Subject: Unmanned survey aircraft for our regional line offices

We run the national power grid. Our offices check lines and access roads in country without runways. We need a petrol-electric unmanned fixed-wing aircraft that takes off and lands vertically. We will buy 100 a year by open tender. Price decides between compliant bids, and the aim is €50,000 each without payload.

Take-off mass may not exceed 100 kg, the limit of our operating permit. Within it, the aircraft must carry 30 kg for one hour, or a 10 kg camera for six hours at 100 km/h. It needs four minutes of hover per flight.

Our cameras and cargo boxes hang below the belly on four M6 screws, 84 mm apart across and 200 mm lengthwise. They are up to 400 mm long, 300 mm wide and 250 mm high, and take 12 V at 3 A and Ethernet.

Landing places are grass clearings of 6 x 4 m, and the whole aircraft must stand within that. It travels in a trailer 3.5 m long and 2.3 m wide inside. Two people should have it ready within 15 minutes. It will fly in light rain.

The crew must be able to stop every propeller from outside, with every cover closed.

The tender also asks for ten years of spares, ordered singly. A damaged wing or tail must be exchangeable at the office, without returning the aircraft.

# The design

**What 100 kg means in hover and in cruise**

The aircraft weighs 981 N. In hover, four rotors of 1,056 mm sweep 3.5 m², so the ideal power is 981 x √(981 / (2 x 1.225 x 3.5)) = 10.5 kW. With a rotor efficiency of 0.65 the shafts need 16 kW, and with motor losses the packs give about 18 kW.

In cruise I assume a lift-to-drag ratio of 12. Drag is then 82 N, and at 100 km/h the propeller needs 82 x 27.8 / 0.65 = 3.5 kW. With the generator the engine gives about 3.8 kW. At 0.5 kg/kWh that is 1.9 kg of petrol an hour, or 11.4 kg for six hours.

I size the structure for 3 g, for gusts and hard landings alike.

**Separate rotors for lift and cruise**

Tilting the lift rotors would save the cruise propeller. But the engine's power would then pass through a generator, controllers and motors for the whole flight, losing about a quarter, and every rotor would hang on a pivot. So four fixed rotors lift, and a petrol engine drives a 711 mm pusher. A propeller in the nose would leave the camera's glass in its exhaust.

Two booms, 1,780 mm apart, carry the rotors and the tail, and leave the pusher free between them. An inverted V joins the booms at the back and steers with two surfaces and two servos.

The price of this layout is a narrow gap where the pusher's disc passes the rear rotors. A 762 mm pusher would leave only about 20 mm. At 711 mm about 45 mm remain (20 + 51 / 2), for some 5% less static thrust at equal power. Keyed motor clamps and two snubber screws at the engine are to keep it from closing; how far engine and booms move has to be worked out.

**A 5.4 m wing in a 3.5 m trailer**

A one-piece wing that fits the trailer could span 3.5 m. Its induced drag would be 62 N against 26 N at 5.4 m (W² / (π q b² e), with e = 0.85). I keep 5.4 m and break the wing 940 mm from the middle.

Each outer wing has a 45 mm carbon joiner that slides 350 mm into two bushes in the centre spar. A 12 mm pin holds its angle, and one M4 screw locks it. The tail slides 80 mm into both booms and takes four M5 screws. Signal plugs at these joints mate as the parts slide home.

The centre spar is a 55 x 50 mm carbon tube. At 3 g, half the lift acts 1.12 m outside the root rib: 1,472 N x 1.12 m = 1.65 kN m. Over 5,180 mm³ that is 320 MPa, before the relief from the weight of wing and booms. So I order the tube with mostly lengthwise fibres and a proof load.

**Formed shells, because of the price**

Laminated carbon shells would be lightest. But there are 20 different shells, each with its mould and hours of hand work on every aircraft. For €50,000 I choose vacuum-formed polycarbonate, 0.8 to 1.5 mm thick, trimmed on a router. The tools are cheap at 100 a year. Each shape needs draft and an open side, so bodies split at their widest line.

Thin polycarbonate buckles, so foam backs the centre wing and tail skins, and plywood stringers back the outer wings. Bought carbon tubes and strips carry the bending. This choice costs mass, as the check shows.

**Booms, legs and frames**

Each lift motor may pull 400 N, 1.6 times the weight in all. A front motor stands 0.81 m ahead of its saddle and a rear one 0.645 m behind its own, which gives 324 and 258 N m in the 50 x 1.5 mm boom of 7075. The weakest section is the foremost 12 mm plug hole between the saddles: 301 N m over about 2,110 mm³ is 142 MPa.

The two landing bows are 8 mm 7075, 80 mm wide at the pod. At 3 g a foot takes 736 N, 294 mm outside the frame's edge: 216 N m over 713 mm³ at the bolt holes is 300 MPa. The alloy yields near 500, but the edges of the holes see more than these averages, so the fatigue life of booms and bows is still to be calculated.

Flat parts are laser-cut: 7075 for the main frames and ribs, 5052 for folded frames and trays, plywood for light ribs. Clamps, saddles and cradles are milled, and bushes are turned. Servo lids, wing tips and tail fittings are printed in ASA, since 100 to 400 a year do not pay for injection tools.

**Power for each axis**

- Lift rotors: 16 kW / 4 at 3,000 rpm is 12.7 N m; the direct-drive motors give 15 N m, 24 at peak.
- Pusher: cruise needs 3.8 kW, and a 3 m/s climb adds 981 x 3 / 0.65 = 4.5 kW. The 13 kW twin leaves margin for heat and height.
- Ailerons: at 140 km/h, 926 Pa x 0.068 m² x 0.078 m x 0.25 is 1.2 N m. The ruddervators need about 1 N m. The servos give 1.7 N m steadily and 5 at peak, through arms and horns of equal length.
- Throttle: a fifth servo of the same type, for an estimated 1 N m.

Two 44.4 V, 22 Ah packs in series feed the rotors. At 200 A, using 80% of the charge, they last 5.3 minutes.

**Fuel away from the electrics**

The packs sit in the nose to balance the engine. The payload hangs near the middle of the rotors. The tank's middle is 100 mm behind that point, so 18 kg of fuel shifts the balance by about 18 mm.

The polyethylene tank holds about 24 litres. A sealed bulkhead parts its bay from the packs and electronics, and the bay is aired and drained. The pump, leads and payload socket inside it must still be checked as sources of sparks. The petrol vent runs from the tank's front to its rear before it drops, so one end of the loop lies above the fuel, nose up or down.

**Leads, bought parts and stops**

Each controller has its own fuse and 10 mm² pair. These run through a conduit in the centre wing and plug into the boom as it is clamped on. Controllers sit on aluminium cradles that lead heat into the boom. Motors, engine, servos, autopilot and packs are bought, and the screws are standard ones up to M8.

An arming plug on the pod's right side drops the lift contactor. A switch beside it stops ignition and fuel pump.

**Building and servicing**

Frames go onto two longerons and the hull closes round them. Legs, tank floor, engine, tank, front tray and packs follow. Then come pod sides, centre wing, booms, tail and outer wings, and last the propellers, canopy and hatch.

Six screws free the canopy and four the hatch. With the packs, front tray, front tank stop and bulkhead out, and its straps and hoses off, the tank slides forward.

**Check against the brief**

- Take-off at 100 kg with 30 kg for one hour: missed. The budget is 61 kg empty, but I estimate 74 kg as drawn, with cables and hoses. That leaves 26 kg where 32 are needed, so about 24 kg can fly for an hour. Weighing must confirm it. The empty aircraft must lose 6 kg: what laminated carbon skins, except over the aerials, and smaller packs save has to be worked out, against price, hover time, peak current and balance.
- Six hours with 10 kg: needs 21.4 of the 26 kg. The drag of a full-size camera, about 35 N, takes some 4.5 kg more petrol, which leaves almost no margin; to be tested.
- Four minutes of hover: 5.3 by calculation; to be tested.
- Payload mounting and room: the screws fit, and the longest box ends 42 mm ahead of the rear legs. The posts end 290 mm above the ground. That is only 1 to 2 mm below the hatch, so a flat-topped box may rub on it as it sways, and it leaves 40 mm under the tallest payload. I estimate that the legs flex by about 50 mm at 3 g, so it would touch the ground in such a landing: missed there, and to be tested. The posts must grow, and the legs by at least 13 mm more (50 + 3 - 40, as the rails can sag by 3 mm); taller legs flex more and grass is uneven, so both have to be worked out. At 3 g each post carries 221 N. Their rubber isolators work in tension, so free screws catch the rails if one tears.
- Payload supply: met. 12 V at 4 A and Ethernet reach a socket in the bay. A box close under the hatch would shut any hole above it, so the lead of a hung payload leaves through a 20 mm hole with a grommet, its middle 16 mm ahead of the longest box.
- 6 x 4 m clearing: met in size, 5.40 x 3.33 m. Only 0.30 m is left beyond each wing tip, so landing that exactly in wind is to be tested.
- Trailer: met. The centre section with booms and parked propellers is 3.01 x 2.01 m, an outer wing with its joiner is 2.11 m long, and the tail 1.83 m wide. With the tail behind (0.40 m) and the wings on edge at the sides (under 0.1 m each), all take 3.41 x 2.21 m.
- Ready in 15 minutes: to be tested.
- Light rain: the canopy's seams, the servos and the controllers are sealed, and the hatch drains; to be tested.
- Outside stops: both work with every cover closed, but seen from above they lie within 0.3 m of the front right propeller's disc. Met while the rotors stand; missed while they turn, when the crew must first stop them by radio. Both must move to the root of a wing tip, where it is thick enough for them, 1.03 m outside the discs (2.45 - 0.89 - 0.53). That wing's plugs then need more poles and a vibration test, since a lost contact would stop propellers in flight.
- Exchange at the office: met for outer wings and tail. Their skins are bonded, so a torn skin costs a whole wing or tail. Not shown for the centre wing: its leads must be drawn out through the wing frame, which an office has to try.
- Ten years of single spares: open, since it depends on the suppliers of the bought units, who must be asked.
- €50,000: not costed, which must be done before release. Formed shells, laser-cut parts, stock tubes and standard bought units serve it.

Two risks remain. The loss of one lift rotor in hover loses the aircraft, and the 45 mm propeller gap needs checking on every engine mount. The first stays open: the buyer must be asked whether to add rotors, at more mass and cost. The autopilot keeps hover inside a fence, which is set before the first hover, and people stay outside it by at least the hover's height.

The saving of 6 kg, the longer posts and legs, and the stops at the wing tip are not in the model that follows yet. They must be made before its release.

design.py (build123d, millimetres) builds the pieces and their assembly, and ends with product, the parts list, where each made piece names the folder of its shop programs. Its other words: bodies: what moves as one, the first standing still; joins: how the copies of a body hold; joints: a tree, each at 0 in the pose drawn; loops: pins that close a linkage; cables: drawn only; order: each copy with the way it comes from, and how far; show: about six seconds of the product at work; carries: the load of its use; yearly: how many are made in a year; spec: the ratings, loads, sizes and flows of such a product; drives: what moves each axis; tools: tool points with their payload; balances: it walks, flies, swims or balances. Part 1 of 5:

FILE: design.py
"""Petrol-electric VTOL fixed-wing drone, 5.4 m span. x runs along the left wing, y aft, z up."""
import math
from functools import cache

from build123d import *



def corners(a, b):
    return [(i * a / 2, j * b / 2) for i in (1, -1) for j in (1, -1)]


def circle_of(d, count, start=0):
    return [(d / 2 * math.cos(a), d / 2 * math.sin(a)) for k in range(count) for a in [math.radians(start + 360 * k / count)]]


BOND, PARTING = 0.1, 0.08  # glue line; half the one between two skins
CLEAR = {3: 3.4, 4: 4.5, 5: 5.5, 6: 6.6, 8: 9}  # clearance holes, ISO 273
PITCH = {3: 0.5, 4: 0.7, 5: 0.8, 6: 1, 8: 1.25}
CLINCH = {3: (4.2, 6.3, 1.5), 4: (5.4, 7.9, 2)}  # self-clinching nuts: shank, body, height
RIVET_NUT = (6, 7, 8)  # M4: body, countersunk head, length as set

# ---- Outer shape of the pod
POD_MID, POD_WALL = 443, 1.5  # height of the widest line, where hull and canopy meet
POD_FULL = {1: 2.3, -1: 2.85}  # fullness of the section above and below it; 2 is an ellipse
POD_PAST, NOSE_DRAFT = {1: 0.08, -1: 0.14}, 0.035  # each half begins past its curve's widest point, for draft
POD = [  # y, half width, height above the widest line, depth below it
    (-1120, 15, 13, 19), (-1100, 58, 40, 42), (-1050, 103, 86, 66), (-960, 147, 147, 95), (-840, 179, 211, 120),
    (-700, 195, 256, 138), (-560, 191, 269, 147), (-400, 178, 264, 151), (-226, 167, 253, 152), (0, 159, 240, 151),
    (200, 152, 226, 151), (345, 146, 212, 147), (432, 134, 198, 118)]
NOSE_Y, TAIL_Y, SEAM_Y = POD[0][0], POD[-1][0], -226
PROBE_Z, PROBE_D, PROBE_WALL, PROBE_OUT, PROBE_IN = 436, 6, 1, 120, 30

# ---- Outer shape of the wing
WING_Z, WING_WALL = 604, 1  # height of the chord plane
WING_THICK, WING_CAMBER = 0.15, 0.03  # NACA 3415
BREAK_X, TIP_X = 940, 2450  # where the outer wing and the raked tip begin
ROOT_LE, ROOT_CHORD, TIP_LE, TIP_CHORD = -145, 500, -85, 285
TIP = [  # x, leading edge, trailing edge, rise
    (TIP_X, TIP_LE, TIP_LE + TIP_CHORD, 0), (2500, -69, 195, 1), (2560, -35, 189, 4), (2620, 17, 184, 10),
    (2665, 76, 180, 16), (2690, 128, 178, 21), (2700, 160, 177, 23)]
FLARE_LE, FLARE_TE = (70, 225, 130), (50, 260, 240)  # root fillets in plan: growth, where it begins, over what length
BLEND_X, BLEND_POD, BLEND_PYLON = 260, 70, 16  # reach and softness of the fillets on top of the wing
AILERON_X, AILERON_HINGE, AILERON_THROW = (1535, 2405), 0.78, 20

# ---- Outer shape of booms and tail
BOOM_X, BOOM_Z, BOOM_D, BOOM_WALL = 890, 553, 50, 1.5
BOOM_Y, BOOM_NOSE = (-905, 1620), 62  # ends of the tube, length of its cap
PYLON_WALL = 1
PYLON = [  # y, half width, bottom, top, height of the widest line (all from the boom's axis), fullness
    (-222, 26.7, -26.7, 27, 0, 2), (-180, 27.5, -27, 34, 2, 2), (-130, 32, -29, 56, 9, 2.6), (-66, 42, -35, 70, 17, 5),
    (232, 42, -35, 70, 17, 5), (290, 39, -32, 68, 15, 3.6), (345, 34, -29, 62, 10, 2.8), (400, 29, -27, 42, 4, 2.2), (455, 26.5, -26.5, 26.5, 0, 2)]
TAIL_LE, TAIL_CHORD, TAIL_THICK, TAIL_WALL = 1642, 285, 0.13, 0.8
TAIL_SLOPE, APEX_HALF, APEX_R = 37, 85, 50
TAIL_RUN = (BOOM_X - APEX_HALF) / math.cos(math.radians(TAIL_SLOPE))  # from the boom's axis to the apex's corner
PANEL = (45, 985)  # ends of a tail panel, along the slope
RUDDER_S, RUDDER_HINGE, RUDDER_THROW = (100, 970), 216, 25
CONE = [(0, 25), (60, 25), (120, 24.5), (180, 23), (240, 20), (285, 15.5), (310, 10), (320, 3)]  # the boom's tail cone: length, radius

# ---- Rotors and engine
ROTOR_Y, ROTOR_Z = 860, 639  # ROTOR_Z: the face that the propeller sits on
LIFT_HUB = (64, 22)
LIFT_BLADE = [  # radius, chord, angle, thickness, sweep back
    (24, 40, 0, 17, 0), (58, 44, 8, 15, 1), (92, 62, 24, 12, 5), (132, 88, 26, 10, 11), (180, 94, 20, 9, 11), (260, 86, 14, 8, 8),
    (350, 70, 10.5, 6, 4), (440, 49, 8.5, 4.5, 1), (500, 29, 7.5, 3, 1), (528, 11, 7, 1.6, 2)]
ENGINE_Z, PUSHER_Y = 506, 742  # PUSHER_Y: the face that the propeller sits on
PUSHER_HUB = (64, 28)
PUSHER_BLADE = [(22, 44, 20, 20, 0), (60, 46, 42, 17, 0), (110, 60, 33.5, 12, 0), (170, 66, 23, 10, 0), (240, 61, 17, 8, 0), (290, 46, 14, 5.5, 0), (336, 30, 12.2, 3.5, 0), (355.5, 17, 11.6, 2, 0)]
GEAR_Y, GEAR_TOP, GEAR_T, GEAR_R = (-347, 312), 312, 8, 64  # upper face of the bows; 7075-T6 bends at 8 x its thickness
GEAR_KNEE, GEAR_ANKLE, GEAR_TOE, GEAR_W, FOOT_W, PAD_T, PAD_L = 132, 322, 384, 80, 42, 3, 22

# ---- Inside the pod
LONGERON_X, LONGERON_Y, LONGERON = 75, (-886, TAIL_Y), (20, 30, 1.5)  # width, height, wall
DECK_Z, TRAY_T = 388, 2  # top of the longerons
TRAY_Z = DECK_Z + TRAY_T
FORMER_Y, FORMER_T, FRAME_T, FIREWALL_T = -882, 6, 4, 3
FIREWALL_Y = TAIL_Y - FIREWALL_T / 2
CHANNEL_W, CHANNEL_HALF, CHANNEL_T, GEAR_BOLTS = 78, 78, 3, corners(44, 38)  # the gear frames
NUT_PLATE, GEAR_EAR = (60, CHANNEL_W - 4 * CHANNEL_T, 10), (36, 7)  # the ears close the frames over the longerons
FRONT_TRAY, TANK_FLOOR, UPPER_TRAY = (125, -876, -232), (88, -221, 421), (122, -612, -398)  # half width, front, back
FRONT_TRAY_SCREWS, TANK_FLOOR_SCREWS = (-865, -633, -246), (-212, 60, 412)
POST_H, POSTS = 100, [(x, y) for x in (114, -114) for y in (-604, -406)]
PACK, PACK_Y, PACK_SOCKET_Y, STOP = (90, 208, 165), -749, 87, (20, 2)  # STOP: legs and wall of the angles round the packs
END_STOP, SIDE_STOP, TANK_STOP_H = (176, LONGERON_X), (60, 18), 40  # length, and where the screws stand
PACK_STRAPS, TANK_STRAPS, STRAP = (-800, -698), (-137, 230), (25, 1)
TANK_Y, TANK_HALF, TANK_Z, TANK_R, TANK_END_R, TANK_WALL = (-199, 399), (135, 122), (398, 574), 45, 20, 3
TANK_PAD, TANK_PAD_X, TANK_MOUTH_Y, TANK_MOUTH_D = (24, 60, TANK_Z[0] - TRAY_Z), 69, 340, 25
TANK_FLANGE, TANK_SCREWS = (70, 3), circle_of(56, 6, 30)
GASKET_T, GASKET_SEATED, GASKET_BORE = 5, 4, 44  # 50 Shore A; it follows the tank's wall between the screws
NIPPLES, NIPPLE_X, NIPPLE_Z, NIPPLE_L = circle_of(14, 3)[1:], 29, 9, 14  # feed and filler: their ends, from the flange's axis and underside
ELBOW_AT, ELBOW_BUSH = (75, -170, TANK_Z[1]), (10, 6)  # the vent leaves the tank's front, where the air gathers in flight; its bush's hole and bore
ELBOW_STEM, ELBOW_REACH, ELBOW_Z, BUSH_LIP = 6.6, 20, 4.5, 0.7
CLUNK, CLUNK_Y = (22, 12), 100
BULKHEAD, BULKHEAD_T = [(58, 374), (58, 389), (153, 389), (153, 500), (146, 545), (134, 578), (110, 615)], 0.8  # the left half of the fuel bay's front wall
BULKHEAD_SCREWS = [(side * x, z) for side in (1, -1) for x, z in ((45, 381), (146, 415), (146, 500), (127, 576), (45, 608))]
TANK_WAY = [(138, 396), (138, 542), (104, 600)]  # the left half of the frame's window, through which the tank slides out forward
BAY_VENTS, BAY_VENT_D, BAY_OUTLETS = (-190, -160), 16, ((30, 380), (-30, 380))  # air enters the fuel bay on the right and leaves under its tail
RAIL_X, RAIL_Y, RAIL, RAIL_HANGERS, RAIL_PITCH = 42, 30, (20, 300, 8), (-140, 140), 50
RAIL_CATCHES, CATCH_D, CATCH_GAP = (-120, 120), 8, 3  # free screws whose nuts catch a rail if an isolator tears
HARD_POINT_Y, HARD_POINT_L, HARD_POINT_WAY = 2 * RAIL_PITCH, 70, 16  # four M6 posts carry a turret or a cargo box under the belly, between the legs
PORT_D, PORT_GLASS = 50, (60, 2)  # a mapping camera on the rails looks down through the hatch
HATCH_LEAD_Y = -186  # a hung payload's lead leaves the hatch here, ahead of the longest box
BUFFER_H, ENGINE_BUFFER, RAIL_BUFFER, WAVE_T = 20, (30, 8, 20), (25, 6, 18), 0.5  # rubber, thread, stud
HATCH_HALF, HATCH_Y, HATCH_GAP = 85, (-205, 195), 0.8
CANOPY_TABS, HATCH_TABS, TAB, TAB_REACH, TAB_R = {"Nose tab": (8, [-980]), "Canopy tab": (5, [-700, -420])}, (30, -30), (16, 26, 2), 7, 8  # bend and places
SEAL_T, SEAL_W, ARCH_SEAL_W, SEAL_SQUEEZE = 10, 9, 5, 0.8  # foam behind the canopy's seams
SHELF, SHELF_Z, SHELF_TENON = (56, -1010), 536, 24  # width and front end of the shelf in the nose
FITTINGS, FITTING_Z, FITTING_D = {"Arming plug": -500, "Ignition switch": -465, "Filler valve": 412, "Master switch": -535}, 418, 12  # on the right side
LIDAR_Y, LIDAR_D, VENT_AT, VENT_D, STATIC_Y, STATIC_D = -500, 22, (106, 190), 6, -380, 4
GROMMET_D, FRAME_WAY_D, TRAY_WAY_Y, PAYLOAD_SOCKET = 20, 30, -294, (-75, 332)
FRAME_WAYS, FIREWALL_WAYS = ((112, 366), (-112, 366), (22, 648), (-22, 648)), ((104, 470), (-104, 470), (95, 540))  # the fuel hose has the last to itself
CLIP_AT, CLIP_D, CLIP_T, CLIP_SCREW_X = (104, -336), 5, 1.2, 10.5  # the clips on the engine's leads
BUSH_D, BUSH_TIP, BUSH_BORE, BUSH_L, BUSH_COLLAR, BUSH_SPIGOT = 13, 8.4, 6.1, 22, 3, (9, 10)  # the probe's bush
UNITS = {  # place on its tray and size over the flange
    "Contactor": ((-75, -555), (64, 76, 60)), "Main fuse": ((0, -555), (36, 96, 32)), "Converter": ((72, -550), (66, 96, 30)),
    "Engine control": ((-72, -448), (66, 92, 26)), "Generator regulator": ((72, -448), (66, 92, 30)),
    "Autopilot": ((4, -548), (56, 109, 53)), "Radio": ((74, -562), (50, 76, 22)), "Autopilot supply": ((74, -442), (44, 60, 18)),
    "Branch fuses": ((-35, -310), (42, 110, 40)), "Fuel pump": ((0, -178), (96, 44, 36)), "Header tank": ((-16, 376), (84, 48, 62))}
LOWER_UNITS = ("Contactor", "Main fuse", "Branch fuses", "Converter", "Engine control", "Generator regulator")
UPPER_UNITS, FUEL_UNITS = ("Autopilot", "Radio", "Autopilot supply"), ("Fuel pump", "Header tank")
FLANGE_T, BACKUP, BACKUP_Y, BACKUP_STRAPS, BACKUP_STRAP_W = 3, (44, 104, 34), -446, (-28, 28), 12
BOARD, BOARD_R, BOARD_AT, BOARD_HOLES, BOARD_POST = (64, 100, 1.6), 3, (-70, -520), corners(56, 92), 8
HEADERS = {  # the board's connectors
    "right aileron": (-22, 30), "right ruddervator": (-11, 30), "throttle": (0, 30), "left ruddervator": (11, 30), "left aileron": (22, 30),
    "autopilot": (0, 45), "supply": (-15, -36), "engine": (12, -43), "switch": (1, -14)}
GNSS_Y, COMPASS_Y, AIRSPEED_AT = (-925, -438), -995, (74, -495)  # the two aerials give the heading; the compass lies far from the lift leads
BUSBAR, BUSBAR_X, BUSBAR_Y, BUSBAR_FEET, BUSBAR_STUDS, INSULATOR_H = (16, 116, 8), 28, -310, (-48, 48), (-24, 0, 24), 20
MAIN_LUG, BOOM_LUG, LUG_T = (18, 34, 12.5, 10, 16), (14, 27, 9, 7, 13), 2  # palm, reach, tube, bore, barrel
COVER_X, COVER_HALF, COVER_Z, COVER_SCREW_X = (15, 66), 62, (10, 45), 46  # over the busbar; heights from the tray

# ---- Inside the wing
SPAR_Y, SPAR_Z, SPAR_D, SPAR_WALL = 0, 13, 55, 2.5
REAR_Y, REAR_Z, REAR_D, REAR_WALL = 175, 12, 15, 1.4
ROOT_RIB_X, ROOT_RIB_T, WING_BOLT_DEPTH, WING_BOLT_Z = 55, 10, 15, (41, 8)  # the front and the rear bolts
ROOT_RIB_CHORD, ROOT_RIB_BRACE, WING_SHIM_T = 7.5, 5, 1
ROOT_RIB_BAYS, ROOT_RIB_HOLES = [(-204, -128), (-123, -46), (46, 102), (107, 160), (190, 250), (255, 315)], [(335, 18), (362, 12)]
COLLAR_D, COLLAR_T, COLLAR_BOLT_Y, COLLAR_EAR = 63, 15, 35, 14  # bonded on the spar and bolted to a rib, for the booms' torque
POWER_CONDUIT, SIGNAL_CONDUIT, CONDUIT_WALL, CONDUIT_X = (71, 27, 20), (127, 12, 12), 0.75, (46, 862)  # y, z, diameter
CENTRE_CORE_X, TAIL_SERVO_BAY, LEAD_WAY = (150, 846), 90, (78, 8)  # the foam's ends; the y and z of the aileron servo's lead
STRINGER_H, NOSE_DOWEL_D = 8, 10  # stringers keep the outer wing's skins from buckling, and the dowel backs their seam
STRINGERS = {  # first and last rib, then (skin, share of the chord) for each
    "Long stringer": ((0, 7), [(1, 0.11), (1, 0.23), (1, 0.555), (-1, 0.11), (-1, 0.23)]), "Upper stringer": ((0, 4), [(1, 0.475), (1, 0.635)]),
    "Lower stringer": ((0, 3), [(-1, 0.49), (-1, 0.6)]), "Outer stringer": ((4, 7), [(-1, 0.555)])}
CENTRE_RIBS, PLY, BOOM_RIB_T, OUTER_RIB_T = (330, 600, 937), 3, 3, 3
OUTER_RIBS = (943, 1125, 1307, 1485, 1745, 1950, 2190, 2420)  # the first is aluminium
BREAK_GAP, SLEEVE_D, SLEEVE_WALL, SLEEVE_L, SOCKET_L = 0.4, 50, 2.3, 374, 188
JOINER_D, JOINER_WALL, JOINER_IN = 45, 2.5, 350
SPAR_BUSH = (49.7, 45.2, 25)  # outside, bore, length: the joiner slides in two of them, not in the spar's raw bore
PIN_D, PIN_IN, LOCK_X = 12, 65, 985  # the incidence pin, and the screw that locks it
PIN_SOCKET, SHEAR_BLOCK_H = (20, 15, 1.4), 20  # the socket is a slot, which holds the pin in height only
WEB_Y, WEB_T, CAP, SPAR_END = 38, 6, (25, 2), 2424
PLUG_Y, PLUG_D, PLUG_L = 128, 16, 16  # signal connectors at the wing breaks and the tail
POWER_Y, POWER_Z, POWER_D = (44, 62, 80, 98, 116), BOOM_Z + 27, 12  # into each boom: minus and plus of the front and of the rear controller, and signals
PLUG_FLANGE, PLUG_FLOAT, BRIDGE_T, BRIDGE_TABS, BRIDGE_TAB_W = 16, 0.5, 6, (53, 107), 12  # the sockets' contacts float in their shells
TIP_SPIGOT, PRINT_WALL = 20, 1.6

# ---- Control surfaces and their servos
SURFACE_L, SURFACE_WALL, SURFACE_GAP, SHROUD = 870, 0.8, 4, 6.5  # SHROUD: the skins end so far ahead of the hinge
HINGES, HINGE_T, HINGE_SLOT, HINGE_BORE, HINGE_WEB = (50, 435, 820), 5, 9, 10, 30  # HINGE_WEB: the rear web lies so far ahead
HINGE_TUBE, HINGE_NECK, HORN_T, HORN_PIN_Y = (8, 1), 7, 3, 24
SURFACE_RIBS = (1.6, HINGES[0] + 5.2, HINGES[1] + 5.2, HINGES[2] - 5.2, SURFACE_L - 2)
CRANK, BALL_W, ROD_L, ROD_END_L, NUT_T = 26, 6, 55, 21, 1.5
SERVO, SERVO_AXIS, SERVO_EARS, SERVO_HOLES = (40.4, 20, 26.7, 10), 10.1, (54.5, 2.5), corners(49.5, 10)  # a standard servo: length, width, below and above the ears
SERVO_X, SERVO_Y = 22.6, -80  # its ears' face and its axis, from the horn's pivot
LID, LID_X, LID_SCREWS, SERVO_FRAME = (74, 84, 1.6), 25, corners(64, 75), (90, 100, 3)
LID_Y = SERVO_Y + SERVO_AXIS - SERVO[0] / 2
LID_RIB, LID_RIB_Y = (62, 3.6, 6), 30  # two ribs lead the servo's torque from its posts to the screws

# ---- Inside booms and tail
SADDLE_Y, SADDLE_T, SADDLE_NECK, SADDLE_TOP, SADDLE_SCREWS, CAP_SCREW_X = (-50, 215), 15, 30, 77, (52, 70), 35.5
PYLON_SCREW_Z, DOWEL_D = PYLON[3][4], 5
CLAMP_T, CLAMP_Y, CLAMP_TOP, CLAMP_SCREW_X, CLAMP_SLIT, PINCH_Z, PINCH_HALF = 10, 18, 30, 21, 3.2, -31, 13
MOTOR_PLATE, MOTOR_HOLES, CLAMP_RIM, CLAMP_KEY_D = (96, 4), circle_of(80, 4, 45), BOOM_D / 2 + 4, 4.1  # a screw keys each clamp into the boom
MOTOR_Z = BOOM_Z + CLAMP_TOP + MOTOR_PLATE[1]
LIFT_HOLES, PUSHER_HOLES, PILOT_D, PROP_PLATE_D = circle_of(30, 4, 45), circle_of(44, 6, 30), 10, 62
LIFT_PLATE_T, PUSHER_PLATE_T = 3, 5
SPIGOT_L, SPIGOT_R, TAIL_PLAY = 80, BOOM_D / 2 - BOOM_WALL - BOND, 0.3
SPIGOT_BORE, SPIGOT_ROOT, DISC_T = 41, (44, 50), 6  # its root is bonded into the tail's cone
TAIL_LOCKS, TAIL_PLUG_Y = (14, 62), BOOM_Y[1] - SPIGOT_L - BREAK_GAP  # the lock screws, from the boom's end
TAIL_SPAR_Y, TAIL_SPAR_D, TAIL_SPAR_WALL, TAIL_SPAR_S, TAIL_CABLE_Y, PANEL_SPIGOT = 62, 20, 1, (14, 1010), 110, 10
TAIL_CELL_Y, TAIL_RIBS, TAIL_WINDOWS = 244, (64, 290, 515, 740, 962), [((30, 0), 16), ((TAIL_CABLE_Y, 0), 22), ((152, 0), 16)]

# ---- Lift motors, controllers and engine
MOTOR_D, MOTOR_H = 122, ROTOR_Z - MOTOR_Z
ESC, ESC_X, ESC_Y, ESC_Z, ESC_HOLES = (132, 70, 28), 32, 685, 16, corners(122, 46)
ESC_WAY_Y, ESC_PLUG, CRADLE_T, CRADLE_D = 25, (19, 20, 15), 10, 55  # the leads' ways; their plugs' diameter, length and depth in the controller
BUFFERS, ENGINE_HOLES, ENGINE_PLATE_T = corners(130, 110), corners(64, 64), 6
SNUBBER_X, SNUBBER_PLAY, SNUBBER_GAP = 62, 3, 1  # two free screws limit the engine's rocking, and hold it if an isolator tears; play round them and under their nuts
ENGINE_Y = TAIL_Y + BUFFER_H + ENGINE_PLATE_T  # the crankcase's mounting face
CYLINDER_Y, MUFFLER_AT, GENERATOR = 578, (24, 505), (92, 108, 503, 563)  # its diameter, height over the crank, front and back
INTAKE_X, INTAKE = (65, 121), [(533, 72), (533, 122), (557, 168), (582, 197), (618, 197), (648, 145), (652, 72)]
THROTTLE_AT, THROTTLE_TURN, THROTTLE_DROP, BRACKET_Z, BRACKET_T = (-15, 592, 100), 80, 10, 58, 2  # thin stainless keeps the engine's heat from the servo
BRACKET_HOLES = [(26, 642), (26, 682)]


# ======== Curves and lofts ========
def through(rows, x, scale=lambda v: v):
    """The sizes at x, on smooth curves that pass through the rows and never overshoot them."""
    at, t = [scale(r[0]) for r in rows], scale(x)
    k = max(0, min(sum(a <= t for a in at) - 1, len(rows) - 2))
    h, f, sizes = at[k + 1] - at[k], (t - at[k]) / (at[k + 1] - at[k]), []
    for column in list(zip(*rows))[1:]:
        rates = [(b - a) / (q - p) for a, b, p, q in zip(column, column[1:], at, at[1:])]
        slopes = [rates[0], *(2 * a * b / (a + b) if a * b > 0 else 0 for a, b in zip(rates, rates[1:])), rates[-1]]
        sizes.append((1 - f) ** 2 * ((1 + 2 * f) * column[k] + f * h * slopes[k]) + f * f * ((3 - 2 * f) * column[k + 1] + (f - 1) * h * slopes[k + 1]))
    return sizes


def spread(a, b, count):
    return [a + (b - a) * k / (count - 1) for k in range(count)]


def ease(t):
    t = min(max(t, 0), 1)
    return t * t * (3 - 2 * t)


def blend(a, b, soft):
    """The higher of two surfaces, with a fillet where they cross."""
    return max(a, b) + soft / 6 * max(1 - abs(a - b) / soft, 0) ** 3


def outline(*runs):
    """A closed wire: a spline through each list of points, and straight lines between the lists and to single points."""
    runs = [[Vector(p) for p in r] if isinstance(r, list) else [Vector(r)] for r in runs]
    edges = []
    for run, following in zip(runs, runs[1:] + runs[:1]):
        if len(run) > 1:
            edges.append(Edge.make_spline(run, parameters=[float(k) for k in range(len(run))]))
        if (run[-1] - following[0]).length > 1e-6:
            edges.append(Edge.make_line(run[-1], following[0]))
    return Wire(edges)


def superellipse(share, full):
    return max(1 - abs(share) ** full, 0) ** (1 / full)


def arch(half, high, full, past=0.0):
    """A superellipse from (half, 0) over (0, high) to (-half, 0). It begins the share past above its widest point."""
    wide = superellipse(past, full)
    turns = [(math.cos(a), math.sin(a)) for a in spread(math.atan2(past, wide), math.atan2(past, -wide), 21)]
    return [(half * c / r / wide, high * (s / r - past) / (1 - past)) for c, s in turns for r in [(abs(c) ** full + abs(s) ** full) ** (1 / full)]]


def inset(points, depth, beside=None):
    """A section in a plane across x, moved down into the body by depth. beside: the same section 1 mm further along x."""
    ends = [points[0] * 3 - points[1] * 3 + points[2], *points, points[-1] * 3 - points[-2] * 3 + points[-3]]
    moved = []
    for k, p in enumerate(points):
        n = (beside[k] - p if beside else Vector(1, 0, 0)).cross(ends[k + 2] - ends[k]).normalized()
        moved.append(p - Vector(0, n.Y, n.Z) * (depth / (n.Y ** 2 + n.Z ** 2)))
    return moved


def block(x, y, z, mode=Mode.ADD):
    """A box between the given limits."""
    with Locations((sum(x) / 2, sum(y) / 2, sum(z) / 2)):
        return Box(abs(x[1] - x[0]), abs(y[1] - y[0]), abs(z[1] - z[0]), mode=mode)


def pin(start, way, d, length, mode=Mode.ADD):
    """A cylinder from a point along a direction."""
    with Locations(Plane(start, z_dir=way).location):
        return Cylinder(d / 2, length, align=(Align.CENTER, Align.CENTER, Align.MIN), mode=mode)


def drill(start, way, d, depth):
    return pin(start, way, d, depth, Mode.SUBTRACT)


def plate(sketch, thickness):
    """A flat piece about its middle plane."""
    with BuildPart() as piece:
        extrude(sketch.moved(Pos(0, 0, -thickness / 2)), amount=thickness, dir=Z)
    return piece.part


def holes(places, d):
    with Locations(*places):
        Circle(d / 2, mode=Mode.SUBTRACT)


def notch(x, y, radius=0, mode=Mode.SUBTRACT):
    """A rectangle between the given limits, cut from the sketch."""
    with Locations((sum(x) / 2, sum(y) / 2)):
        size = abs(x[1] - x[0]), abs(y[1] - y[0])
        return RectangleRounded(*size, radius, mode=mode) if radius else Rectangle(*size, mode=mode)


def turned(*runs):
    """A solid of revolution about z, through (radius, z) points; a list of them is a curve."""
    with BuildPart() as piece:
        revolve(Face(outline(*[[(r, 0, z) for r, z in run] if isinstance(run, list) else (run[0], 0, run[1]) for run in runs])), Axis.Z)
    return piece.part


def tube(d, wall, length):
    """A tube along x from the origin."""
    with BuildPart() as piece:
        with BuildSketch(Plane.YZ):
            Circle(d / 2)
            Circle(d / 2 - wall, mode=Mode.SUBTRACT)
        extrude(amount=length)
    return piece.part


def on(point, way, x_dir=None):
    """The place whose z points along way."""
    return Plane(point, x_dir=x_dir, z_dir=way).location


def across(place, about="x"):
    """The place on the aircraft's other side, for a piece that is mirrored, or is symmetric across that axis of its own."""
    plane, flip = Plane(place), lambda v: Vector(-v.X, v.Y, v.Z)
    return on(flip(plane.origin), flip(plane.z_dir) * (-1 if about == "z" else 1), flip(plane.x_dir) * (-1 if about == "x" else 1))


def both(places, about="x"):
    return [*places, *(across(p, about) for p in places)]


def spot(place, x=0.0, y=0.0, z=0.0):
    return (place * Pos(x, y, z)).position


def other_hand(piece):
    return mirror(piece, Plane.YZ)


X, Y, Z = Vector(1, 0, 0), Vector(0, 1, 0), Vector(0, 0, 1)
FAR = 3000


# ======== The pod's surface ========
def from_nose(y):
    return math.sqrt(max(y - NOSE_Y + 1.5, 0))


@cache
def pod_row(y, wall=0.0):
    """Half width, height and depth at y, wall inside the outer surface."""
    if not wall:
        return through(POD, y, from_nose)
    rows = [[v - wall * math.cos(a) for v in through(POD, y + wall * math.sin(a), from_nose)] for a in spread(-1.5, 1.5, 13)]
    return [min(column) for column in zip(*rows)]


def pod_arch(y, side, wall=0.0):
    """Half the pod's section; its ends run just past the seam."""
    half, high, deep = pod_row(y, wall)
    return [Vector(x, y, POD_MID + side * (z if z > 0.1 else -0.6)) for x, z in arch(half, high if side > 0 else deep, POD_FULL[side], POD_PAST[side])]


def pod_z(x, y, side=1, wall=0.0):
    (half, high, deep), full, past = pod_row(y, wall), POD_FULL[side], POD_PAST[side]
    return POD_MID + side * (high if side > 0 else deep) * (superellipse(x / half * superellipse(past, full), full) - past) / (1 - past)


def pod_x(y, z, wall=0.0):
    (half, high, deep), side = pod_row(y, wall), 1 if z > POD_MID else -1
    full, past = POD_FULL[side], POD_PAST[side]
    return half * superellipse(past + (1 - past) * abs(z - POD_MID) / (high if side > 0 else deep), full) / superellipse(past, full)


@cache
def pod_half(side, wall=0.0):
    """The pod above (1) or below (-1) its widest line, with a skirt past that line. With wall: the room inside."""
    wires, skirt = [], 14 if wall else 8
    for turn in spread(0.08, 2.95, 48):
        y = NOSE_Y + wall + (TAIL_Y + 12 - NOSE_Y - wall) * (math.cos(0.08) - math.cos(turn)) / (math.cos(0.08) - math.cos(2.95))
        lean = NOSE_DRAFT * ease((NOSE_Y + 120 - y) / 120)
        points = [p + Y * (lean * side * (p.Z - POD_MID)) for p in pod_arch(y, side, wall)]
        wires.append(outline(points, points[-1] + Vector(-0.07, -lean, -side) * skirt, points[0] + Vector(0.07, -lean, -side) * skirt))
    return Solid.make_loft(wires)


@cache
def pod_shell(side):
    with BuildPart() as shell:
        add(pod_half(side))
        block((-FAR, FAR), (-FAR, TAIL_Y), (POD_MID + side * PARTING, POD_MID + side * FAR), Mode.INTERSECT)
        add(pod_half(side, POD_WALL), mode=Mode.SUBTRACT)
    return shell.part


# ======== The wing's surface; z is measured from the chord plane ========
STATIONS = [s * (s + 0.02) / 1.02 for s in spread(0, 1, 19)]  # shares of the chord; the leading edge keeps 5 degrees of draft


def naca(u, thick):
    s = math.sqrt(1.02 * u + 0.0001) - 0.01
    return 5 * thick * (0.2969 * s - 0.126 * u - 0.3516 * u ** 2 + 0.2843 * u ** 3 - 0.1036 * u ** 4)


def wing_height(u, chord, side):
    """Upper (1) or lower (-1) surface. The lower skin keeps its thickness to the trailing edge, and the upper one ends on it."""
    camber = WING_CAMBER * (1 - ((u - 0.4) / (0.4 if u < 0.4 else 0.6)) ** 2)
    return chord * (camber + side * naca(u, WING_THICK)) - (side < 0) * (WING_WALL + 1.5 * BOND) * u


def planform(x):
    """Leading edge and chord, without the root fillets."""
    f = max(abs(x) - BREAK_X, 0) / (TIP_X - BREAK_X)
    return ROOT_LE + f * (TIP_LE - ROOT_LE), ROOT_CHORD + f * (TIP_CHORD - ROOT_CHORD)


def wing_edges(x):
    (nose, chord), (ahead, behind) = planform(x), (grow * ease((reach - abs(x)) / run) ** 2 for grow, reach, run in (FLARE_LE, FLARE_TE))
    return nose - ahead, nose + chord + behind


def wing_z(x, y, side):
    nose, tail = wing_edges(x)
    return wing_height(min(max((y - nose) / (tail - nose), 0), 1), planform(x)[1], side)


def wing_curve(x, side):
    nose, tail = wing_edges(x)
    return [Vector(x, nose + u * (tail - nose), wing_height(u, planform(x)[1], side)) for u in STATIONS]


def tail_height(y):
    u = y / TAIL_CHORD
    return TAIL_CHORD * naca(u, TAIL_THICK) + (TAIL_WALL + 1.5 * BOND) * u


def tail_curve(x, side):
    return [Vector(x, u * TAIL_CHORD, side * tail_height(u * TAIL_CHORD)) for u in STATIONS]


def pylon_top(x, y):
    """The pylon's back, where it comes up through the wing near the trailing edge."""
    half, _, top, mid, full = through(PYLON, min(max(y, PYLON[0][0]), PYLON[-1][0]))
    return BOOM_Z - WING_Z + mid + (top - mid) * superellipse((abs(x) - BOOM_X) / half, full)


def saddle_curve(x):
    """The centre wing's top with the pod's back and the pylons blended in, run on below the chord plane at both ends."""
    top = wing_curve(x, 1)
    nose, tail, points = top[0].Y, top[-1].Y, []
    ahead = [(y, -30) for y in spread(SEAM_Y - 24, nose - 20, 4)] + [(nose - 9, -25), (nose - 2.5, -12)]
    behind = [(y, -30 * (1 - math.exp((tail - y) / 107))) for y in (tail + (TAIL_Y + 60 - tail) * f for f in (0.26, 0.43, 0.56, 0.69, 0.84, 1))]
    for y, z in ahead + [(p.Y, p.Z) for p in top] + behind:
        soft = 20 + (BLEND_POD - 20) * ease((y - nose) / 60) * ease((tail + 30 - y) / 130)
        z = blend(z, pod_z(x, y) - WING_Z, soft)
        points.append(Vector(x, y, blend(z, pylon_top(x, y), BLEND_PYLON) if y > PYLON[3][0] else z))
    return points


def pylon_arch(y, wall=0.0):
    """The outer half of a pylon's section, from top to bottom, about the boom's axis."""
    half, bottom, top, mid, full = through(PYLON, y)
    draft = 0.025 * (full - 2)  # on its flat underside
    return [Vector(x, y, mid + z * (top - mid - wall if z > 0 else mid - bottom - wall - draft * x)) for z, x in arch(1, half - wall, full)]


@cache
def pylon_half(wall=0.0):
    wires, skirt, past = [], 12 if wall else 6, 8 if wall else 4
    for y in spread(PYLON[0][0] - past, PYLON[-1][0] + past, 40):
        points = pylon_arch(y, wall)
        wires.append(outline(points, points[-1] + Vector(-1, 0, -0.07) * skirt, points[0] + Vector(-1, 0, 0.07) * skirt))
    return Solid.make_loft(wires)


def tip_section(x, wall=0.0):
    nose, tail, rise = through(TIP, x)
    return aerofoil(*([Vector(x, nose + u * (tail - nose), rise + wing_height(u, tail - nose, side)) for u in STATIONS] for side in (1, -1)), wall)


def aerofoil(upper, lower, depth=0.0):
    """The closed section of two surfaces, or that of the room depth inside them, which ends short of the trailing edge."""
    if not depth:
        return outline(upper, lower[::-1])
    upper, lower = inset(upper, depth)[:-1], inset(lower, -depth)[:-1]
    nose = Vector(upper[0].X, upper[0].Y, (upper[0].Z + lower[0].Z) / 2)
    return outline([nose, *upper[1:]], [*lower[:0:-1], nose])


def blade(rows, hand):
    """One blade along +y that pulls toward +z; hand 1 turns anticlockwise seen from there."""
    wires = []
    for r in spread(math.sqrt(rows[0][0]), math.sqrt(rows[-1][0]), 22):
        chord, angle, thick, sweep = through(rows, r * r)
        a, shares = math.radians(angle), [(1 - math.cos(t)) / 2 for t in spread(0, math.pi, 9)]
        sides = [[((u - 0.5) * chord, side * (thick * 1.2 * math.sqrt(u) * (1 - u) ** 0.8 + 0.3 * u) + 0.1 * chord * u * (1 - u) * ease(r * r / 130 - 0.4)) for u in shares] for side in (1, -1)]
        upper, lower = ([Vector(hand * (sweep + c * math.cos(a) + t * math.sin(a)), r * r, t * math.cos(a) - c * math.sin(a)) for c, t in side] for side in sides)
        wires.append(outline(upper[::-1] + lower[1:]))
    return Solid.make_loft(wires)


# ======== Pod ========
def on_side(y, z, wall=0.0):
    """A place on the pod's left side, its z pointing out and its y up."""
    out = Vector(1, pod_x(y - 0.5, z) - pod_x(y + 0.5, z), pod_x(y, z - 0.5) - pod_x(y, z + 0.5)).normalized()
    return on(Vector(pod_x(y, z), y, z) - out * wall, out, Z.cross(out))


def on_belly(x, y, wall=0.0):
    """A place on the belly, its z pointing out and its y along the pod."""
    out = Vector(pod_z(x + 0.5, y, -1) - pod_z(x - 0.5, y, -1), pod_z(x, y + 0.5, -1) - pod_z(x, y - 0.5, -1), -1).normalized()
    return on(Vector(x, y, pod_z(x, y, -1)) - out * wall, out, Y.cross(out))


def tab_leg(bend):
    """The outer face of a canopy tab's upper leg."""
    return Pos(0, 0, -TAB[2] - TAB_R) * Rot(-bend, 0, 0) * Pos(0, 0, TAB[2] + TAB_R)


CANOPY_SEATS = [(name, bend, seat) for name, (bend, rows) in CANOPY_TABS.items()
                for seat in both([on_side(y, POD_MID - TAB_REACH, POD_WALL + 1.5 * BOND) * Pos(0, TAB_REACH - 0.4, 0) for y in rows])]
HATCH_SEATS = [on_belly(x, y) * Rot(0, 0, turn) for y, turn in zip(HATCH_Y, (0, 180)) for x in HATCH_TABS]
FITTING_SEATS = [across(on_side(y, FITTING_Z)) for y in FITTINGS.values()]
LIDAR_SEAT, VENT_SEAT, STATIC_SEAT = on_belly(0, LIDAR_Y), on_belly(*VENT_AT), across(on_side(STATIC_Y, FITTING_Z))
HULL_HOLES = [*((seat, FITTING_D + 0.2) for seat in FITTING_SEATS), (LIDAR_SEAT, LIDAR_D), (VENT_SEAT, VENT_D + 0.2), (STATIC_SEAT, STATIC_D + 0.2),
              (on((0, NOSE_Y, PROBE_Z), -Y), BUSH_SPIGOT[0] + 0.1), *((across(on_side(y, FITTING_Z)), BAY_VENT_D) for y in BAY_VENTS), *((on_belly(*p), BAY_VENT_D) for p in BAY_OUTLETS)]
CANOPY_HOLES = [(seat * tab_leg(bend) * Pos(0, TAB_REACH, POD_WALL + 2 * BOND), CLEAR[3]) for _, bend, seat in CANOPY_SEATS]
HARD_POINTS = [(x, RAIL_Y + y) for x, y in corners(2 * RAIL_X, 2 * HARD_POINT_Y)]
HATCH_HOLES = [(seat * Pos(0, TAB_REACH, 0), CLEAR[3]) for seat in HATCH_SEATS]
HATCH_WAYS = [(on((x, y, pod_z(x, y, -1)), -Z), d) for (x, y), d in (*((p, HARD_POINT_WAY) for p in HARD_POINTS), ((0, RAIL_Y), PORT_D), ((0, HATCH_LEAD_Y), GROMMET_D))]  # those of the posts also drain the fuel bay


def pierce(places):
    for place, d in places:
        drill(spot(place, z=3), -Plane(place).z_dir, d, 8)


def hull_plan():
    with BuildSketch() as plan:
        Rectangle(FAR, FAR)
        notch((-HATCH_HALF, HATCH_HALF), HATCH_Y, 1.6)
        for y in GEAR_Y:
            half = round(max(pod_x(y + dy, GEAR_TOP + 2) for dy in (-GEAR_W / 2, GEAR_W / 2))) + 2
            notch((-half, half), (y - GEAR_W / 2 - 2, y + GEAR_W / 2 + 2), 4.5)
    return plan.sketch


def make_hull():
    with BuildPart() as hull:
        add(pod_shell(-1))
        extrude(hull_plan(), amount=POD_MID, mode=Mode.INTERSECT)
        pierce(HULL_HOLES)
    return hull.part


def make_payload_hatch():
    with BuildPart() as hatch:
        add(pod_shell(-1))
        block((HATCH_GAP - HATCH_HALF, HATCH_HALF - HATCH_GAP), (HATCH_Y[0] + HATCH_GAP, HATCH_Y[1] - HATCH_GAP), (0, DECK_Z), Mode.INTERSECT)
        pierce(HATCH_HOLES + HATCH_WAYS)
    return hatch.part


def make_canopy():
    with BuildPart() as canopy:
        add(pod_shell(1))
        block((-FAR, FAR), (-FAR, SEAM_Y - BOND), (0, FAR), Mode.INTERSECT)
        pierce(CANOPY_HOLES)
    return canopy.part


def make_canopy_seal():
    """Bonded inside the hull's rim. It laps the seam, and the canopy comes down over it."""
    rows = [NOSE_Y + POD_WALL + (SEAM_Y - FRAME_T / 2 - SEAL_T - NOSE_Y - POD_WALL) * f * f for f in spread(0.04, 1, 24)]
    rim = [Vector(0, pod_row(y, POD_WALL)[0], y) for y in rows]
    rim = [Vector(0, -p.Y, p.Z) for p in rim[::-1]] + rim
    with BuildSketch() as seal:
        add(Face(outline([(p.Y, p.Z) for p in inset(rim, SEAL_SQUEEZE)], [(p.Y, p.Z) for p in inset(rim, SEAL_SQUEEZE - SEAL_W)][::-1])))
        for _, _, seat in CANOPY_SEATS:
            way = Plane(seat).x_dir
            with Locations(Location((seat.position.X, seat.position.Y, 0), math.degrees(math.atan2(way.Y, way.X)))):
                Rectangle(TAB[0] + 0.5, 2 * TAB[2] + 1, mode=Mode.SUBTRACT)
    return plate(seal.sketch, SEAL_T)


def make_arch_seal():
    """Bonded on the wing frame, under the canopy's rear edge."""
    half, high, _ = pod_row(SEAM_Y - SEAL_T, POD_WALL)
    outer, inner = ([(x, POD_MID + z) for x, z in arch(half + grow, high + grow, POD_FULL[1], POD_PAST[1])] for grow in (SEAL_SQUEEZE, -ARCH_SEAL_W))
    return plate(Face(outline(outer, inner[::-1])), SEAL_T)


def pod_side_plan():
    """A pod side seen from above: it ends 1 mm under the wing."""
    seat = []
    for u in STATIONS:
        x = pod_row(0)[0]
        for _ in range(30):
            nose, tail = wing_edges(x)
            y = nose + u * (tail - nose)
            x = (x + pod_x(y, WING_Z + wing_height(u, ROOT_CHORD, -1) - 1)) / 2
        seat.append((x, y - 3 * (1 - u) ** 6 + 3 * u))
    with BuildSketch() as plan:
        notch((0, FAR), (SEAM_Y + BOND, FAR), mode=Mode.ADD)
        add(Face(outline(seat, (-1, seat[-1][1] + 60), (-1, seat[0][1]))), mode=Mode.SUBTRACT)
        fillet(plan.vertices().sort_by_distance((*seat[-1], 0))[0], 2)
    return plan.sketch


@cache
def make_pod_side():
    with BuildPart() as side:
        add(pod_shell(1))
        extrude(pod_side_plan(), amount=WING_Z - BOND, dir=Z, mode=Mode.INTERSECT)
    return side.part


def pod_frame(y, thickness, top=None):
    """The outline of a frame that is bonded in at y, with the longerons' holes."""
    half, high, deep = map(min, *(pod_row(y + dy, POD_WALL + 1.2 * BOND) for dy in (-thickness / 2, thickness / 2)))
    with BuildSketch() as frame:
        add(Face(outline([(x, POD_MID + z) for x, z in arch(half, high, POD_FULL[1], POD_PAST[1])], [(-x, POD_MID - z) for x, z in arch(half, deep, POD_FULL[-1], POD_PAST[-1])])))
        if top:
            notch((-FAR, FAR), (top, FAR))
        for x in (LONGERON_X, -LONGERON_X):
            notch((x - LONGERON[0] / 2 - BOND, x + LONGERON[0] / 2 + BOND), (DECK_Z - LONGERON[1] - BOND, DECK_Z + BOND))
    return frame.sketch


def make_nose_former():
    top = POD_MID - SEAL_T / 2 - 1
    with BuildSketch() as former:
        add(pod_frame(FORMER_Y, FORMER_T, top))
        Polygon((-55, top), (55, top), (SHELF[0] / 2, SHELF_Z + 10), (-SHELF[0] / 2, SHELF_Z + 10), align=None)  # the shelf's mast
        notch((-SHELF_TENON / 2 - BOND, SHELF_TENON / 2 + BOND), (SHELF_Z - FORMER_T - BOND, SHELF_Z + BOND))
        notch((-45, 45), (352, 426), 15)
        holes([(x, 410) for x in (120, -120)], 34)
        holes([(0, 475)], 50)
    return plate(former.sketch, FORMER_T)


def make_nose_shelf():
    with BuildSketch() as shelf:
        notch((-SHELF[0] / 2, SHELF[0] / 2), (SHELF[1], FORMER_Y - FORMER_T / 2 - BOND), 4, Mode.ADD)
        notch((-SHELF_TENON / 2, SHELF_TENON / 2), (FORMER_Y - FORMER_T, FORMER_Y + FORMER_T / 2), mode=Mode.ADD)
    return plate(shelf.sketch, FORMER_T)


def symmetric(half):
    return Polygon(*half, *[(-x, z) for x, z in half[::-1]], align=None)


def make_wing_frame():
    with BuildSketch() as frame:
        add(pod_frame(SEAM_Y, FRAME_T))
        with BuildSketch(mode=Mode.SUBTRACT) as window:
            symmetric(TANK_WAY)
            fillet(window.vertices(), 25)
        holes(BULKHEAD_SCREWS, 3)
        holes(FRAME_WAYS, FRAME_WAY_D)
        holes([PAYLOAD_SOCKET], FITTING_D + 0.3)
        holes([(x, WING_Z + WING_BOLT_Z[0]) for x in (ROOT_RIB_X, -ROOT_RIB_X)], CLEAR[5])
    return plate(frame.sketch, FRAME_T)


def make_fuel_bulkhead():
    """It parts the fuel bay from the electrics, and is bedded in fuel-proof sealant."""
    with BuildSketch() as wall:
        symmetric(BULKHEAD)
        fillet(wall.vertices(), 3)
        holes(BULKHEAD_SCREWS, CLEAR[3])
    return plate(wall.sketch, BULKHEAD_T)


def make_firewall():
    with BuildSketch() as wall:
        add(pod_frame(FIREWALL_Y, FIREWALL_T))
        holes([(x, ENGINE_Z + z) for x, z in BUFFERS], CLEAR[8])
        holes([(x, WING_Z + WING_BOLT_Z[1]) for x in (ROOT_RIB_X, -ROOT_RIB_X)], CLEAR[5])
        holes([(x, ENGINE_Z) for x in (SNUBBER_X, -SNUBBER_X)], CLEAR[6])
        holes(FIREWALL_WAYS, GROMMET_D)
    return plate(wall.sketch, FIREWALL_T)


def make_grommet(hole, bore, panel, lip=1.5):
    """The panel lies between z = 0 and z = -panel; the inner lip is short and tapered."""
    r = hole / 2
    return turned((bore / 2, -panel - 2), (r + lip - 0.5, -panel - 2), (r + lip, -panel), (r, -panel), (r, 0), (r + 2, 0), (r + 2, 2), (bore / 2, 2))


def gear_flange(y):
    """A gear frame's upright, from the top of its bend."""
    with BuildSketch() as flange:
        add(pod_frame(y, CHANNEL_T, DECK_Z + GEAR_EAR[1]))
        inner, outer = (LONGERON_X + side * GEAR_EAR[0] / 2 for side in (-1, 1))
        for x in ((-FAR, -outer), (-inner, inner), (outer, FAR)):
            notch(x, (DECK_Z - 0.5, FAR), 2)
        notch((-FAR, FAR), (0, GEAR_TOP + 12))
        notch((-CHANNEL_HALF, CHANNEL_HALF), (GEAR_TOP + 2 * CHANNEL_T, GEAR_TOP + 13), mode=Mode.ADD)
        holes([(x, 356) for x in (28, -28)], 40)
    return flange.sketch


def gear_frame(y):
    with BuildPart() as frame:
        with BuildSketch(Plane.YZ):
            notch((-CHANNEL_W / 2, CHANNEL_W / 2), (GEAR_TOP, DECK_Z), 2 * CHANNEL_T, Mode.ADD)
            notch((CHANNEL_T - CHANNEL_W / 2, CHANNEL_W / 2 - CHANNEL_T), (GEAR_TOP + CHANNEL_T, FAR), CHANNEL_T)
            notch((-FAR, FAR), (GEAR_TOP + 2 * CHANNEL_T, FAR))
        extrude(amount=CHANNEL_HALF, both=True)
        for side in (1, -1):
            dy = side * (CHANNEL_W - CHANNEL_T) / 2
            extrude(Plane.XZ.offset(-dy - CHANNEL_T / 2) * gear_flange(y + dy), amount=CHANNEL_T, dir=-Y)
        for x, dy in GEAR_BOLTS:
            drill((x, dy, GEAR_TOP), Z, CLEAR[6], CHANNEL_T)
    return frame.part


def make_nut_plate():
    with BuildSketch() as pad:
        RectangleRounded(*NUT_PLATE[:2], 4)
        holes(GEAR_BOLTS, 6)
        holes([(0, 0)], 32)
    return plate(pad.sketch, NUT_PLATE[2])


GEAR_DROP, GEAR_OUT = GEAR_TOP - GEAR_T - PAD_T, GEAR_ANKLE - GEAR_KNEE
GEAR_ANGLE = math.degrees(math.atan2(GEAR_DROP, GEAR_OUT))
GEAR_SETBACK = (GEAR_R + GEAR_T / 2) * math.tan(math.radians(GEAR_ANGLE / 2))  # from a corner to where its bend begins
GEAR_LEG = math.hypot(GEAR_DROP, GEAR_OUT) - 2 * GEAR_SETBACK

def make_gear_bow():
    top, foot = GEAR_TOP - GEAR_T / 2, PAD_T + GEAR_T / 2
    leg = Pos(GEAR_KNEE, 0, top) * Rot(0, GEAR_ANGLE, 0) * Pos(GEAR_SETBACK, 0, 0)
    with BuildPart() as bow:
        block((0, GEAR_KNEE - GEAR_SETBACK), (-GEAR_W / 2, GEAR_W / 2), (GEAR_TOP - GEAR_T, GEAR_TOP))
        with BuildSketch(Plane.YZ.offset(GEAR_KNEE - GEAR_SETBACK)), Locations((0, top)):
            Rectangle(GEAR_W, GEAR_T)
        revolve(axis=Axis((GEAR_KNEE - GEAR_SETBACK, 0, GEAR_TOP - GEAR_T - GEAR_R), Y), revolution_arc=GEAR_ANGLE)
        with BuildSketch(Plane(leg).offset(-GEAR_T / 2)):
            Polygon((0, -GEAR_W / 2), (GEAR_LEG, -FOOT_W / 2), (GEAR_LEG, FOOT_W / 2), (0, GEAR_W / 2), align=None)
        extrude(amount=GEAR_T)
        with BuildSketch(Plane.YZ.offset(GEAR_ANKLE + GEAR_SETBACK)), Locations((0, foot)):
            Rectangle(FOOT_W, GEAR_T)
        revolve(axis=Axis((GEAR_ANKLE + GEAR_SETBACK, 0, PAD_T + GEAR_T + GEAR_R), Y), revolution_arc=GEAR_ANGLE)
        block((GEAR_ANKLE + GEAR_SETBACK, GEAR_TOE), (-FOOT_W / 2, FOOT_W / 2), (PAD_T, PAD_T + GEAR_T))
        mirror(about=Plane.YZ)
        for x, y in GEAR_BOLTS:
            drill((x, y, GEAR_TOP), -Z, CLEAR[6], GEAR_T)
    return bow.part


def make_foot_pad():
    with BuildSketch() as pad:
        RectangleRounded(PAD_L, FOOT_W - 2, 4)
    return plate(pad.sketch, PAD_T)


def make_longeron():
    w, h, wall = LONGERON
    with BuildPart() as longeron:
        block((-w / 2, w / 2), LONGERON_Y, (-h, 0))
        block((wall - w / 2, w / 2 - wall), LONGERON_Y, (wall - h, -wall), Mode.SUBTRACT)
        with Locations(*[(0, y) for y in FRONT_TRAY_SCREWS + TANK_FLOOR_SCREWS]):
            CounterSinkHole(RIVET_NUT[0] / 2, RIVET_NUT[1] / 2, 2 * wall, 90)
    return longeron.part


def unit_holes(*names):
    return [(x + dx, y + dy) for (x, y), (w, l, _) in map(UNITS.get, names) for dx, dy in corners(w - 9, l - 9)]


def tray_screws(rows):
    return [(x, y) for y in rows for x in (LONGERON_X, -LONGERON_X)]


BUSBAR_FEET_AT, COVER_SCREWS = ([(x, BUSBAR_Y + y) for y in BUSBAR_FEET] for x in (BUSBAR_X, COVER_SCREW_X))
BOARD_POSTS = [(BOARD_AT[0] + x, BOARD_AT[1] + y) for x, y in BOARD_HOLES]
HANGERS, CATCHES = ([(x, RAIL_Y + y) for x in (RAIL_X, -RAIL_X) for y in rows] for rows in (RAIL_HANGERS, RAIL_CATCHES))
CLIP_SCREWS = [(side * (CLIP_AT[0] + CLIP_SCREW_X), CLIP_AT[1]) for side in (1, -1)]
PACK_HALF, STOP_SCREW_Y = PACK[0] + 1, FRONT_TRAY_SCREWS[1] - PACK_Y - PACK[1] / 2
SIDE_STOP_SCREWS = [(x, PACK_Y + y) for x, y in corners(2 * (PACK_HALF + STOP_SCREW_Y), 2 * SIDE_STOP[1])]


def tray(size):
    notch((-size[0], size[0]), size[1:], 8, Mode.ADD)


def ear_slots(y):
    """For the ears of the gear frame at y."""
    with Locations(*[(x, y + dy) for x, dy in corners(2 * LONGERON_X, CHANNEL_W - CHANNEL_T)]):
        Rectangle(GEAR_EAR[0] + 1, CHANNEL_T + 1, mode=Mode.SUBTRACT)


def make_front_tray():
    with BuildSketch() as deck:
        tray(FRONT_TRAY)
        holes(tray_screws(FRONT_TRAY_SCREWS), CLEAR[4])
        holes(unit_holes(*LOWER_UNITS), CLINCH[3][0])
        holes(POSTS + SIDE_STOP_SCREWS + CLIP_SCREWS + COVER_SCREWS, CLINCH[4][0])
        ear_slots(GEAR_Y[0])
        holes(BUSBAR_FEET_AT, CLEAR[5])
        for side in (1, -1):
            for y in PACK_STRAPS:
                notch((side * (PACK_HALF - 2), side * (PACK_HALF + 3)), (y - 15, y + 15), 2)
            for y in (-835, -745):
                notch((side * 12, side * 60), (y, y + 80), 10)
            for y in BACKUP_STRAPS:
                notch((side * (BACKUP[0] / 2 - 3), side * (BACKUP[0] / 2 + 2)), (BACKUP_Y + y - 8, BACKUP_Y + y + 8), 2)
            notch((side * 88, side * 118), (-304, -252), 8)
            notch((side * 54, side * 92), (-580, -520), 8)
            notch((side * 54, side * 90), (-478, -418), 8)
            notch((side * 92, side * 118), (-868, -822), 8)
            notch((side * 92, side * 118), (-678, -646), 8)
        holes([(0, TRAY_WAY_Y)], GROMMET_D)
        notch((-48, -22), (-348, -272), 8)
        notch((-11, 11), (-590, -520), 8)
    return plate(deck.sketch, TRAY_T)


def make_tank_floor():
    with BuildSketch() as deck:
        tray(TANK_FLOOR)
        holes(tray_screws(TANK_FLOOR_SCREWS), CLEAR[4])
        holes(HANGERS + CATCHES, CLEAR[6])
        holes(unit_holes(*FUEL_UNITS), CLINCH[3][0])
        ear_slots(GEAR_Y[1])
        for y in ((-76, 20), (36, 136), (194, 268), (282, 342)):
            notch((-56, 56), y, 15)
        notch((-24, 24), (-150, -92), 10)
        notch((-42, 10), (360, 394), 10)
    return plate(deck.sketch, TRAY_T)


def make_avionics_tray():
    with BuildSketch() as deck:
        tray(UPPER_TRAY)
        holes(POSTS, CLEAR[4])
        holes(unit_holes(*UPPER_UNITS) + BOARD_POSTS, CLINCH[3][0])
        notch((-95, -40), (-455, -412), 10)  # cables from below
        notch((-90, -50), (-555, -485), 10)
        for name in UPPER_UNITS:
            (x, y), (w, l, _) = UNITS[name]
            notch((x - w / 2 + 6, x + w / 2 - 6), (y - l / 2 + 13, y + l / 2 - 13), 8)
    return plate(deck.sketch, TRAY_T)


def make_stop(length, screw_x, high=STOP[0]):
    leg, wall = STOP
    with BuildPart() as stop:
        block((-length / 2, length / 2), (0, leg), (0, wall))
        block((-length / 2, length / 2), (0, wall), (0, high))
        for x in (screw_x, -screw_x):
            drill((x, STOP_SCREW_Y, 0), Z, CLEAR[4], wall)
    return stop.part


RAIL_HOLES = [RAIL_PITCH * k for k in range(-2, 3)]


def make_payload_rail():
    with BuildPart() as rail:
        Box(*RAIL, align=(Align.CENTER, Align.CENTER, Align.MAX))
        with Locations(*[(0, y) for y in RAIL_HANGERS]):
            Hole(CLEAR[6] / 2)
        with Locations(*[(0, y) for y in RAIL_CATCHES]):
            Hole(CATCH_D / 2)
        with Locations(*[(0, y) for y in RAIL_HOLES]):
            Hole(3)  # M6, for the payload
    return rail.part


def make_hatch_tab():
    with BuildSketch() as tab:
        RectangleRounded(*TAB[:2], 3)
        holes([(0, TAB_REACH)], 3)
    return plate(tab.sketch, TAB[2])


def make_canopy_tab(name):
    bend = CANOPY_TABS[name][0]
    width, length, t = TAB
    with BuildPart() as tab:
        leg = block((-width / 2, width / 2), (-length / 2, 0), (-t, 0))
        revolve(leg.faces().sort_by(Axis.Y)[-1], Axis((0, 0, -t - TAB_R), -X), bend)
        with BuildSketch(Plane(tab_leg(bend))):
            notch((-width / 2, width / 2), (0, length / 2), mode=Mode.ADD)
            holes([(0, TAB_REACH)], 3)
        extrude(amount=-t)
    return tab.part


def tank_half(y):
    return TANK_HALF[0] + (TANK_HALF[1] - TANK_HALF[0]) * (y - TANK_Y[0]) / (TANK_Y[1] - TANK_Y[0])


def tank_body(wall=0.0):
    front, back = TANK_Y[0] + wall, TANK_Y[1] - wall
    with BuildPart() as body:
        with BuildSketch(Plane.XY.offset(TANK_Z[0] + wall)):
            symmetric([(tank_half(y) - wall, y) for y in (front, back)])
        extrude(amount=TANK_Z[1] - TANK_Z[0] - 2 * wall, dir=Z)
        fillet(body.edges().sort_by(SortBy.LENGTH)[-4:], TANK_R - wall)
        ends = body.faces().sort_by(Axis.Y)
        fillet(ends[0].edges() + ends[-1].edges(), TANK_END_R - wall)
    return body.part


def make_fuel_tank():
    with BuildPart() as tank:
        add(tank_body())
        add(tank_body(TANK_WALL), mode=Mode.SUBTRACT)
        drill((0, TANK_MOUTH_Y, TANK_Z[1]), -Z, TANK_MOUTH_D, 2 * TANK_WALL)
        drill(ELBOW_AT, -Z, ELBOW_BUSH[0], 2 * TANK_WALL)
        with Locations(*[(x, TANK_MOUTH_Y + y, TANK_Z[1]) for x, y in TANK_SCREWS]):
            CounterSinkHole(RIVET_NUT[0] / 2, RIVET_NUT[1] / 2, 2 * TANK_WALL, 90)
    return tank.part


def make_tank_flange():
    """On the tank's top: two nipples, and the level probe that hangs from it."""
    d, thickness = TANK_FLANGE
    with BuildPart() as flange:
        pin((0, 0, 0), Z, d, thickness)
        pin((0, 0, 0), Z, 30, NIPPLE_Z + 5)
        pin((0, 0, 0), -Z, 4, TANK_Z[1] - TANK_Z[0] - 2 * TANK_WALL)
        for x, y in NIPPLES:
            pin((x, y, NIPPLE_Z), -X, 5, NIPPLE_X + x)
            pin((x, y, 0), -Z, 5, NIPPLE_L + TANK_WALL)
            drill((x, y, NIPPLE_Z), -X, 3.5, NIPPLE_X)
            drill((x, y, NIPPLE_Z + 2.5), -Z, 3.6, 3 * NIPPLE_L)
        for x, y in TANK_SCREWS:
            drill((x, y, 0), Z, CLEAR[4], thickness)
    return flange.part


def make_tank_gasket():
    with BuildSketch() as gasket:
        Circle(TANK_FLANGE[0] / 2)
        holes([(0, 0)], GASKET_BORE)
        holes(TANK_SCREWS, CLEAR[4])
    return plate(gasket.sketch, GASKET_T)


def make_vent_elbow():
    """Its stem spreads the bush in the tank's wall, and its barb catches under it."""
    r, under = ELBOW_STEM / 2, -TANK_WALL - 2
    with BuildPart() as elbow:
        add(turned((0, under - 1.5), (r - 0.6, under - 1.5), (r + 0.3, under), (r, under), (r, 2), (4.5, 2), (4.5, ELBOW_Z + 3), (0, ELBOW_Z + 3)))
        pin((0, 0, ELBOW_Z), X, 4.8, ELBOW_REACH)
        drill((0, 0, ELBOW_Z), X, 3.5, ELBOW_REACH)
        drill((0, 0, ELBOW_Z + 2), -Z, 4, ELBOW_REACH)
    return elbow.part


def make_fuel_clunk():
    r, length = CLUNK[0] / 2, CLUNK[1]
    return turned((0, -length), (r - 2, -length), (r, 2 - length), (r, -2), (r - 2, 0), (2.5, 0), (2.5, NIPPLE_L), (1.5, NIPPLE_L), (1.5, 4 - length), (0, 4 - length))


def make_tank_pad():
    with BuildSketch() as pad:
        RectangleRounded(*TANK_PAD[:2], 6)
    return plate(pad.sketch, TANK_PAD[2])


def strap(half, low, top, radius):
    """A webbing loop over a load and under both longerons."""
    under, edge = DECK_Z - LONGERON[1], LONGERON_X + LONGERON[0] / 2 + 1
    with BuildPart() as loop:
        with BuildSketch(Plane.XZ) as run:
            for grow, mode in ((STRAP[1], Mode.ADD), (0, Mode.SUBTRACT)):
                notch((-half - grow, half + grow), (low - grow, top + grow), radius + grow, mode)
                knee = half - radius * 0.3 + grow, low + radius * 0.3
                Polygon((-knee[0], knee[1]), (-edge - grow, under - grow), (edge + grow, under - grow), knee, align=None, mode=mode)
        extrude(amount=STRAP[0] / 2, both=True)
        block((-18, 18), (-15, 15), (top + STRAP[1], top + 4))  # buckle
    return loop.part
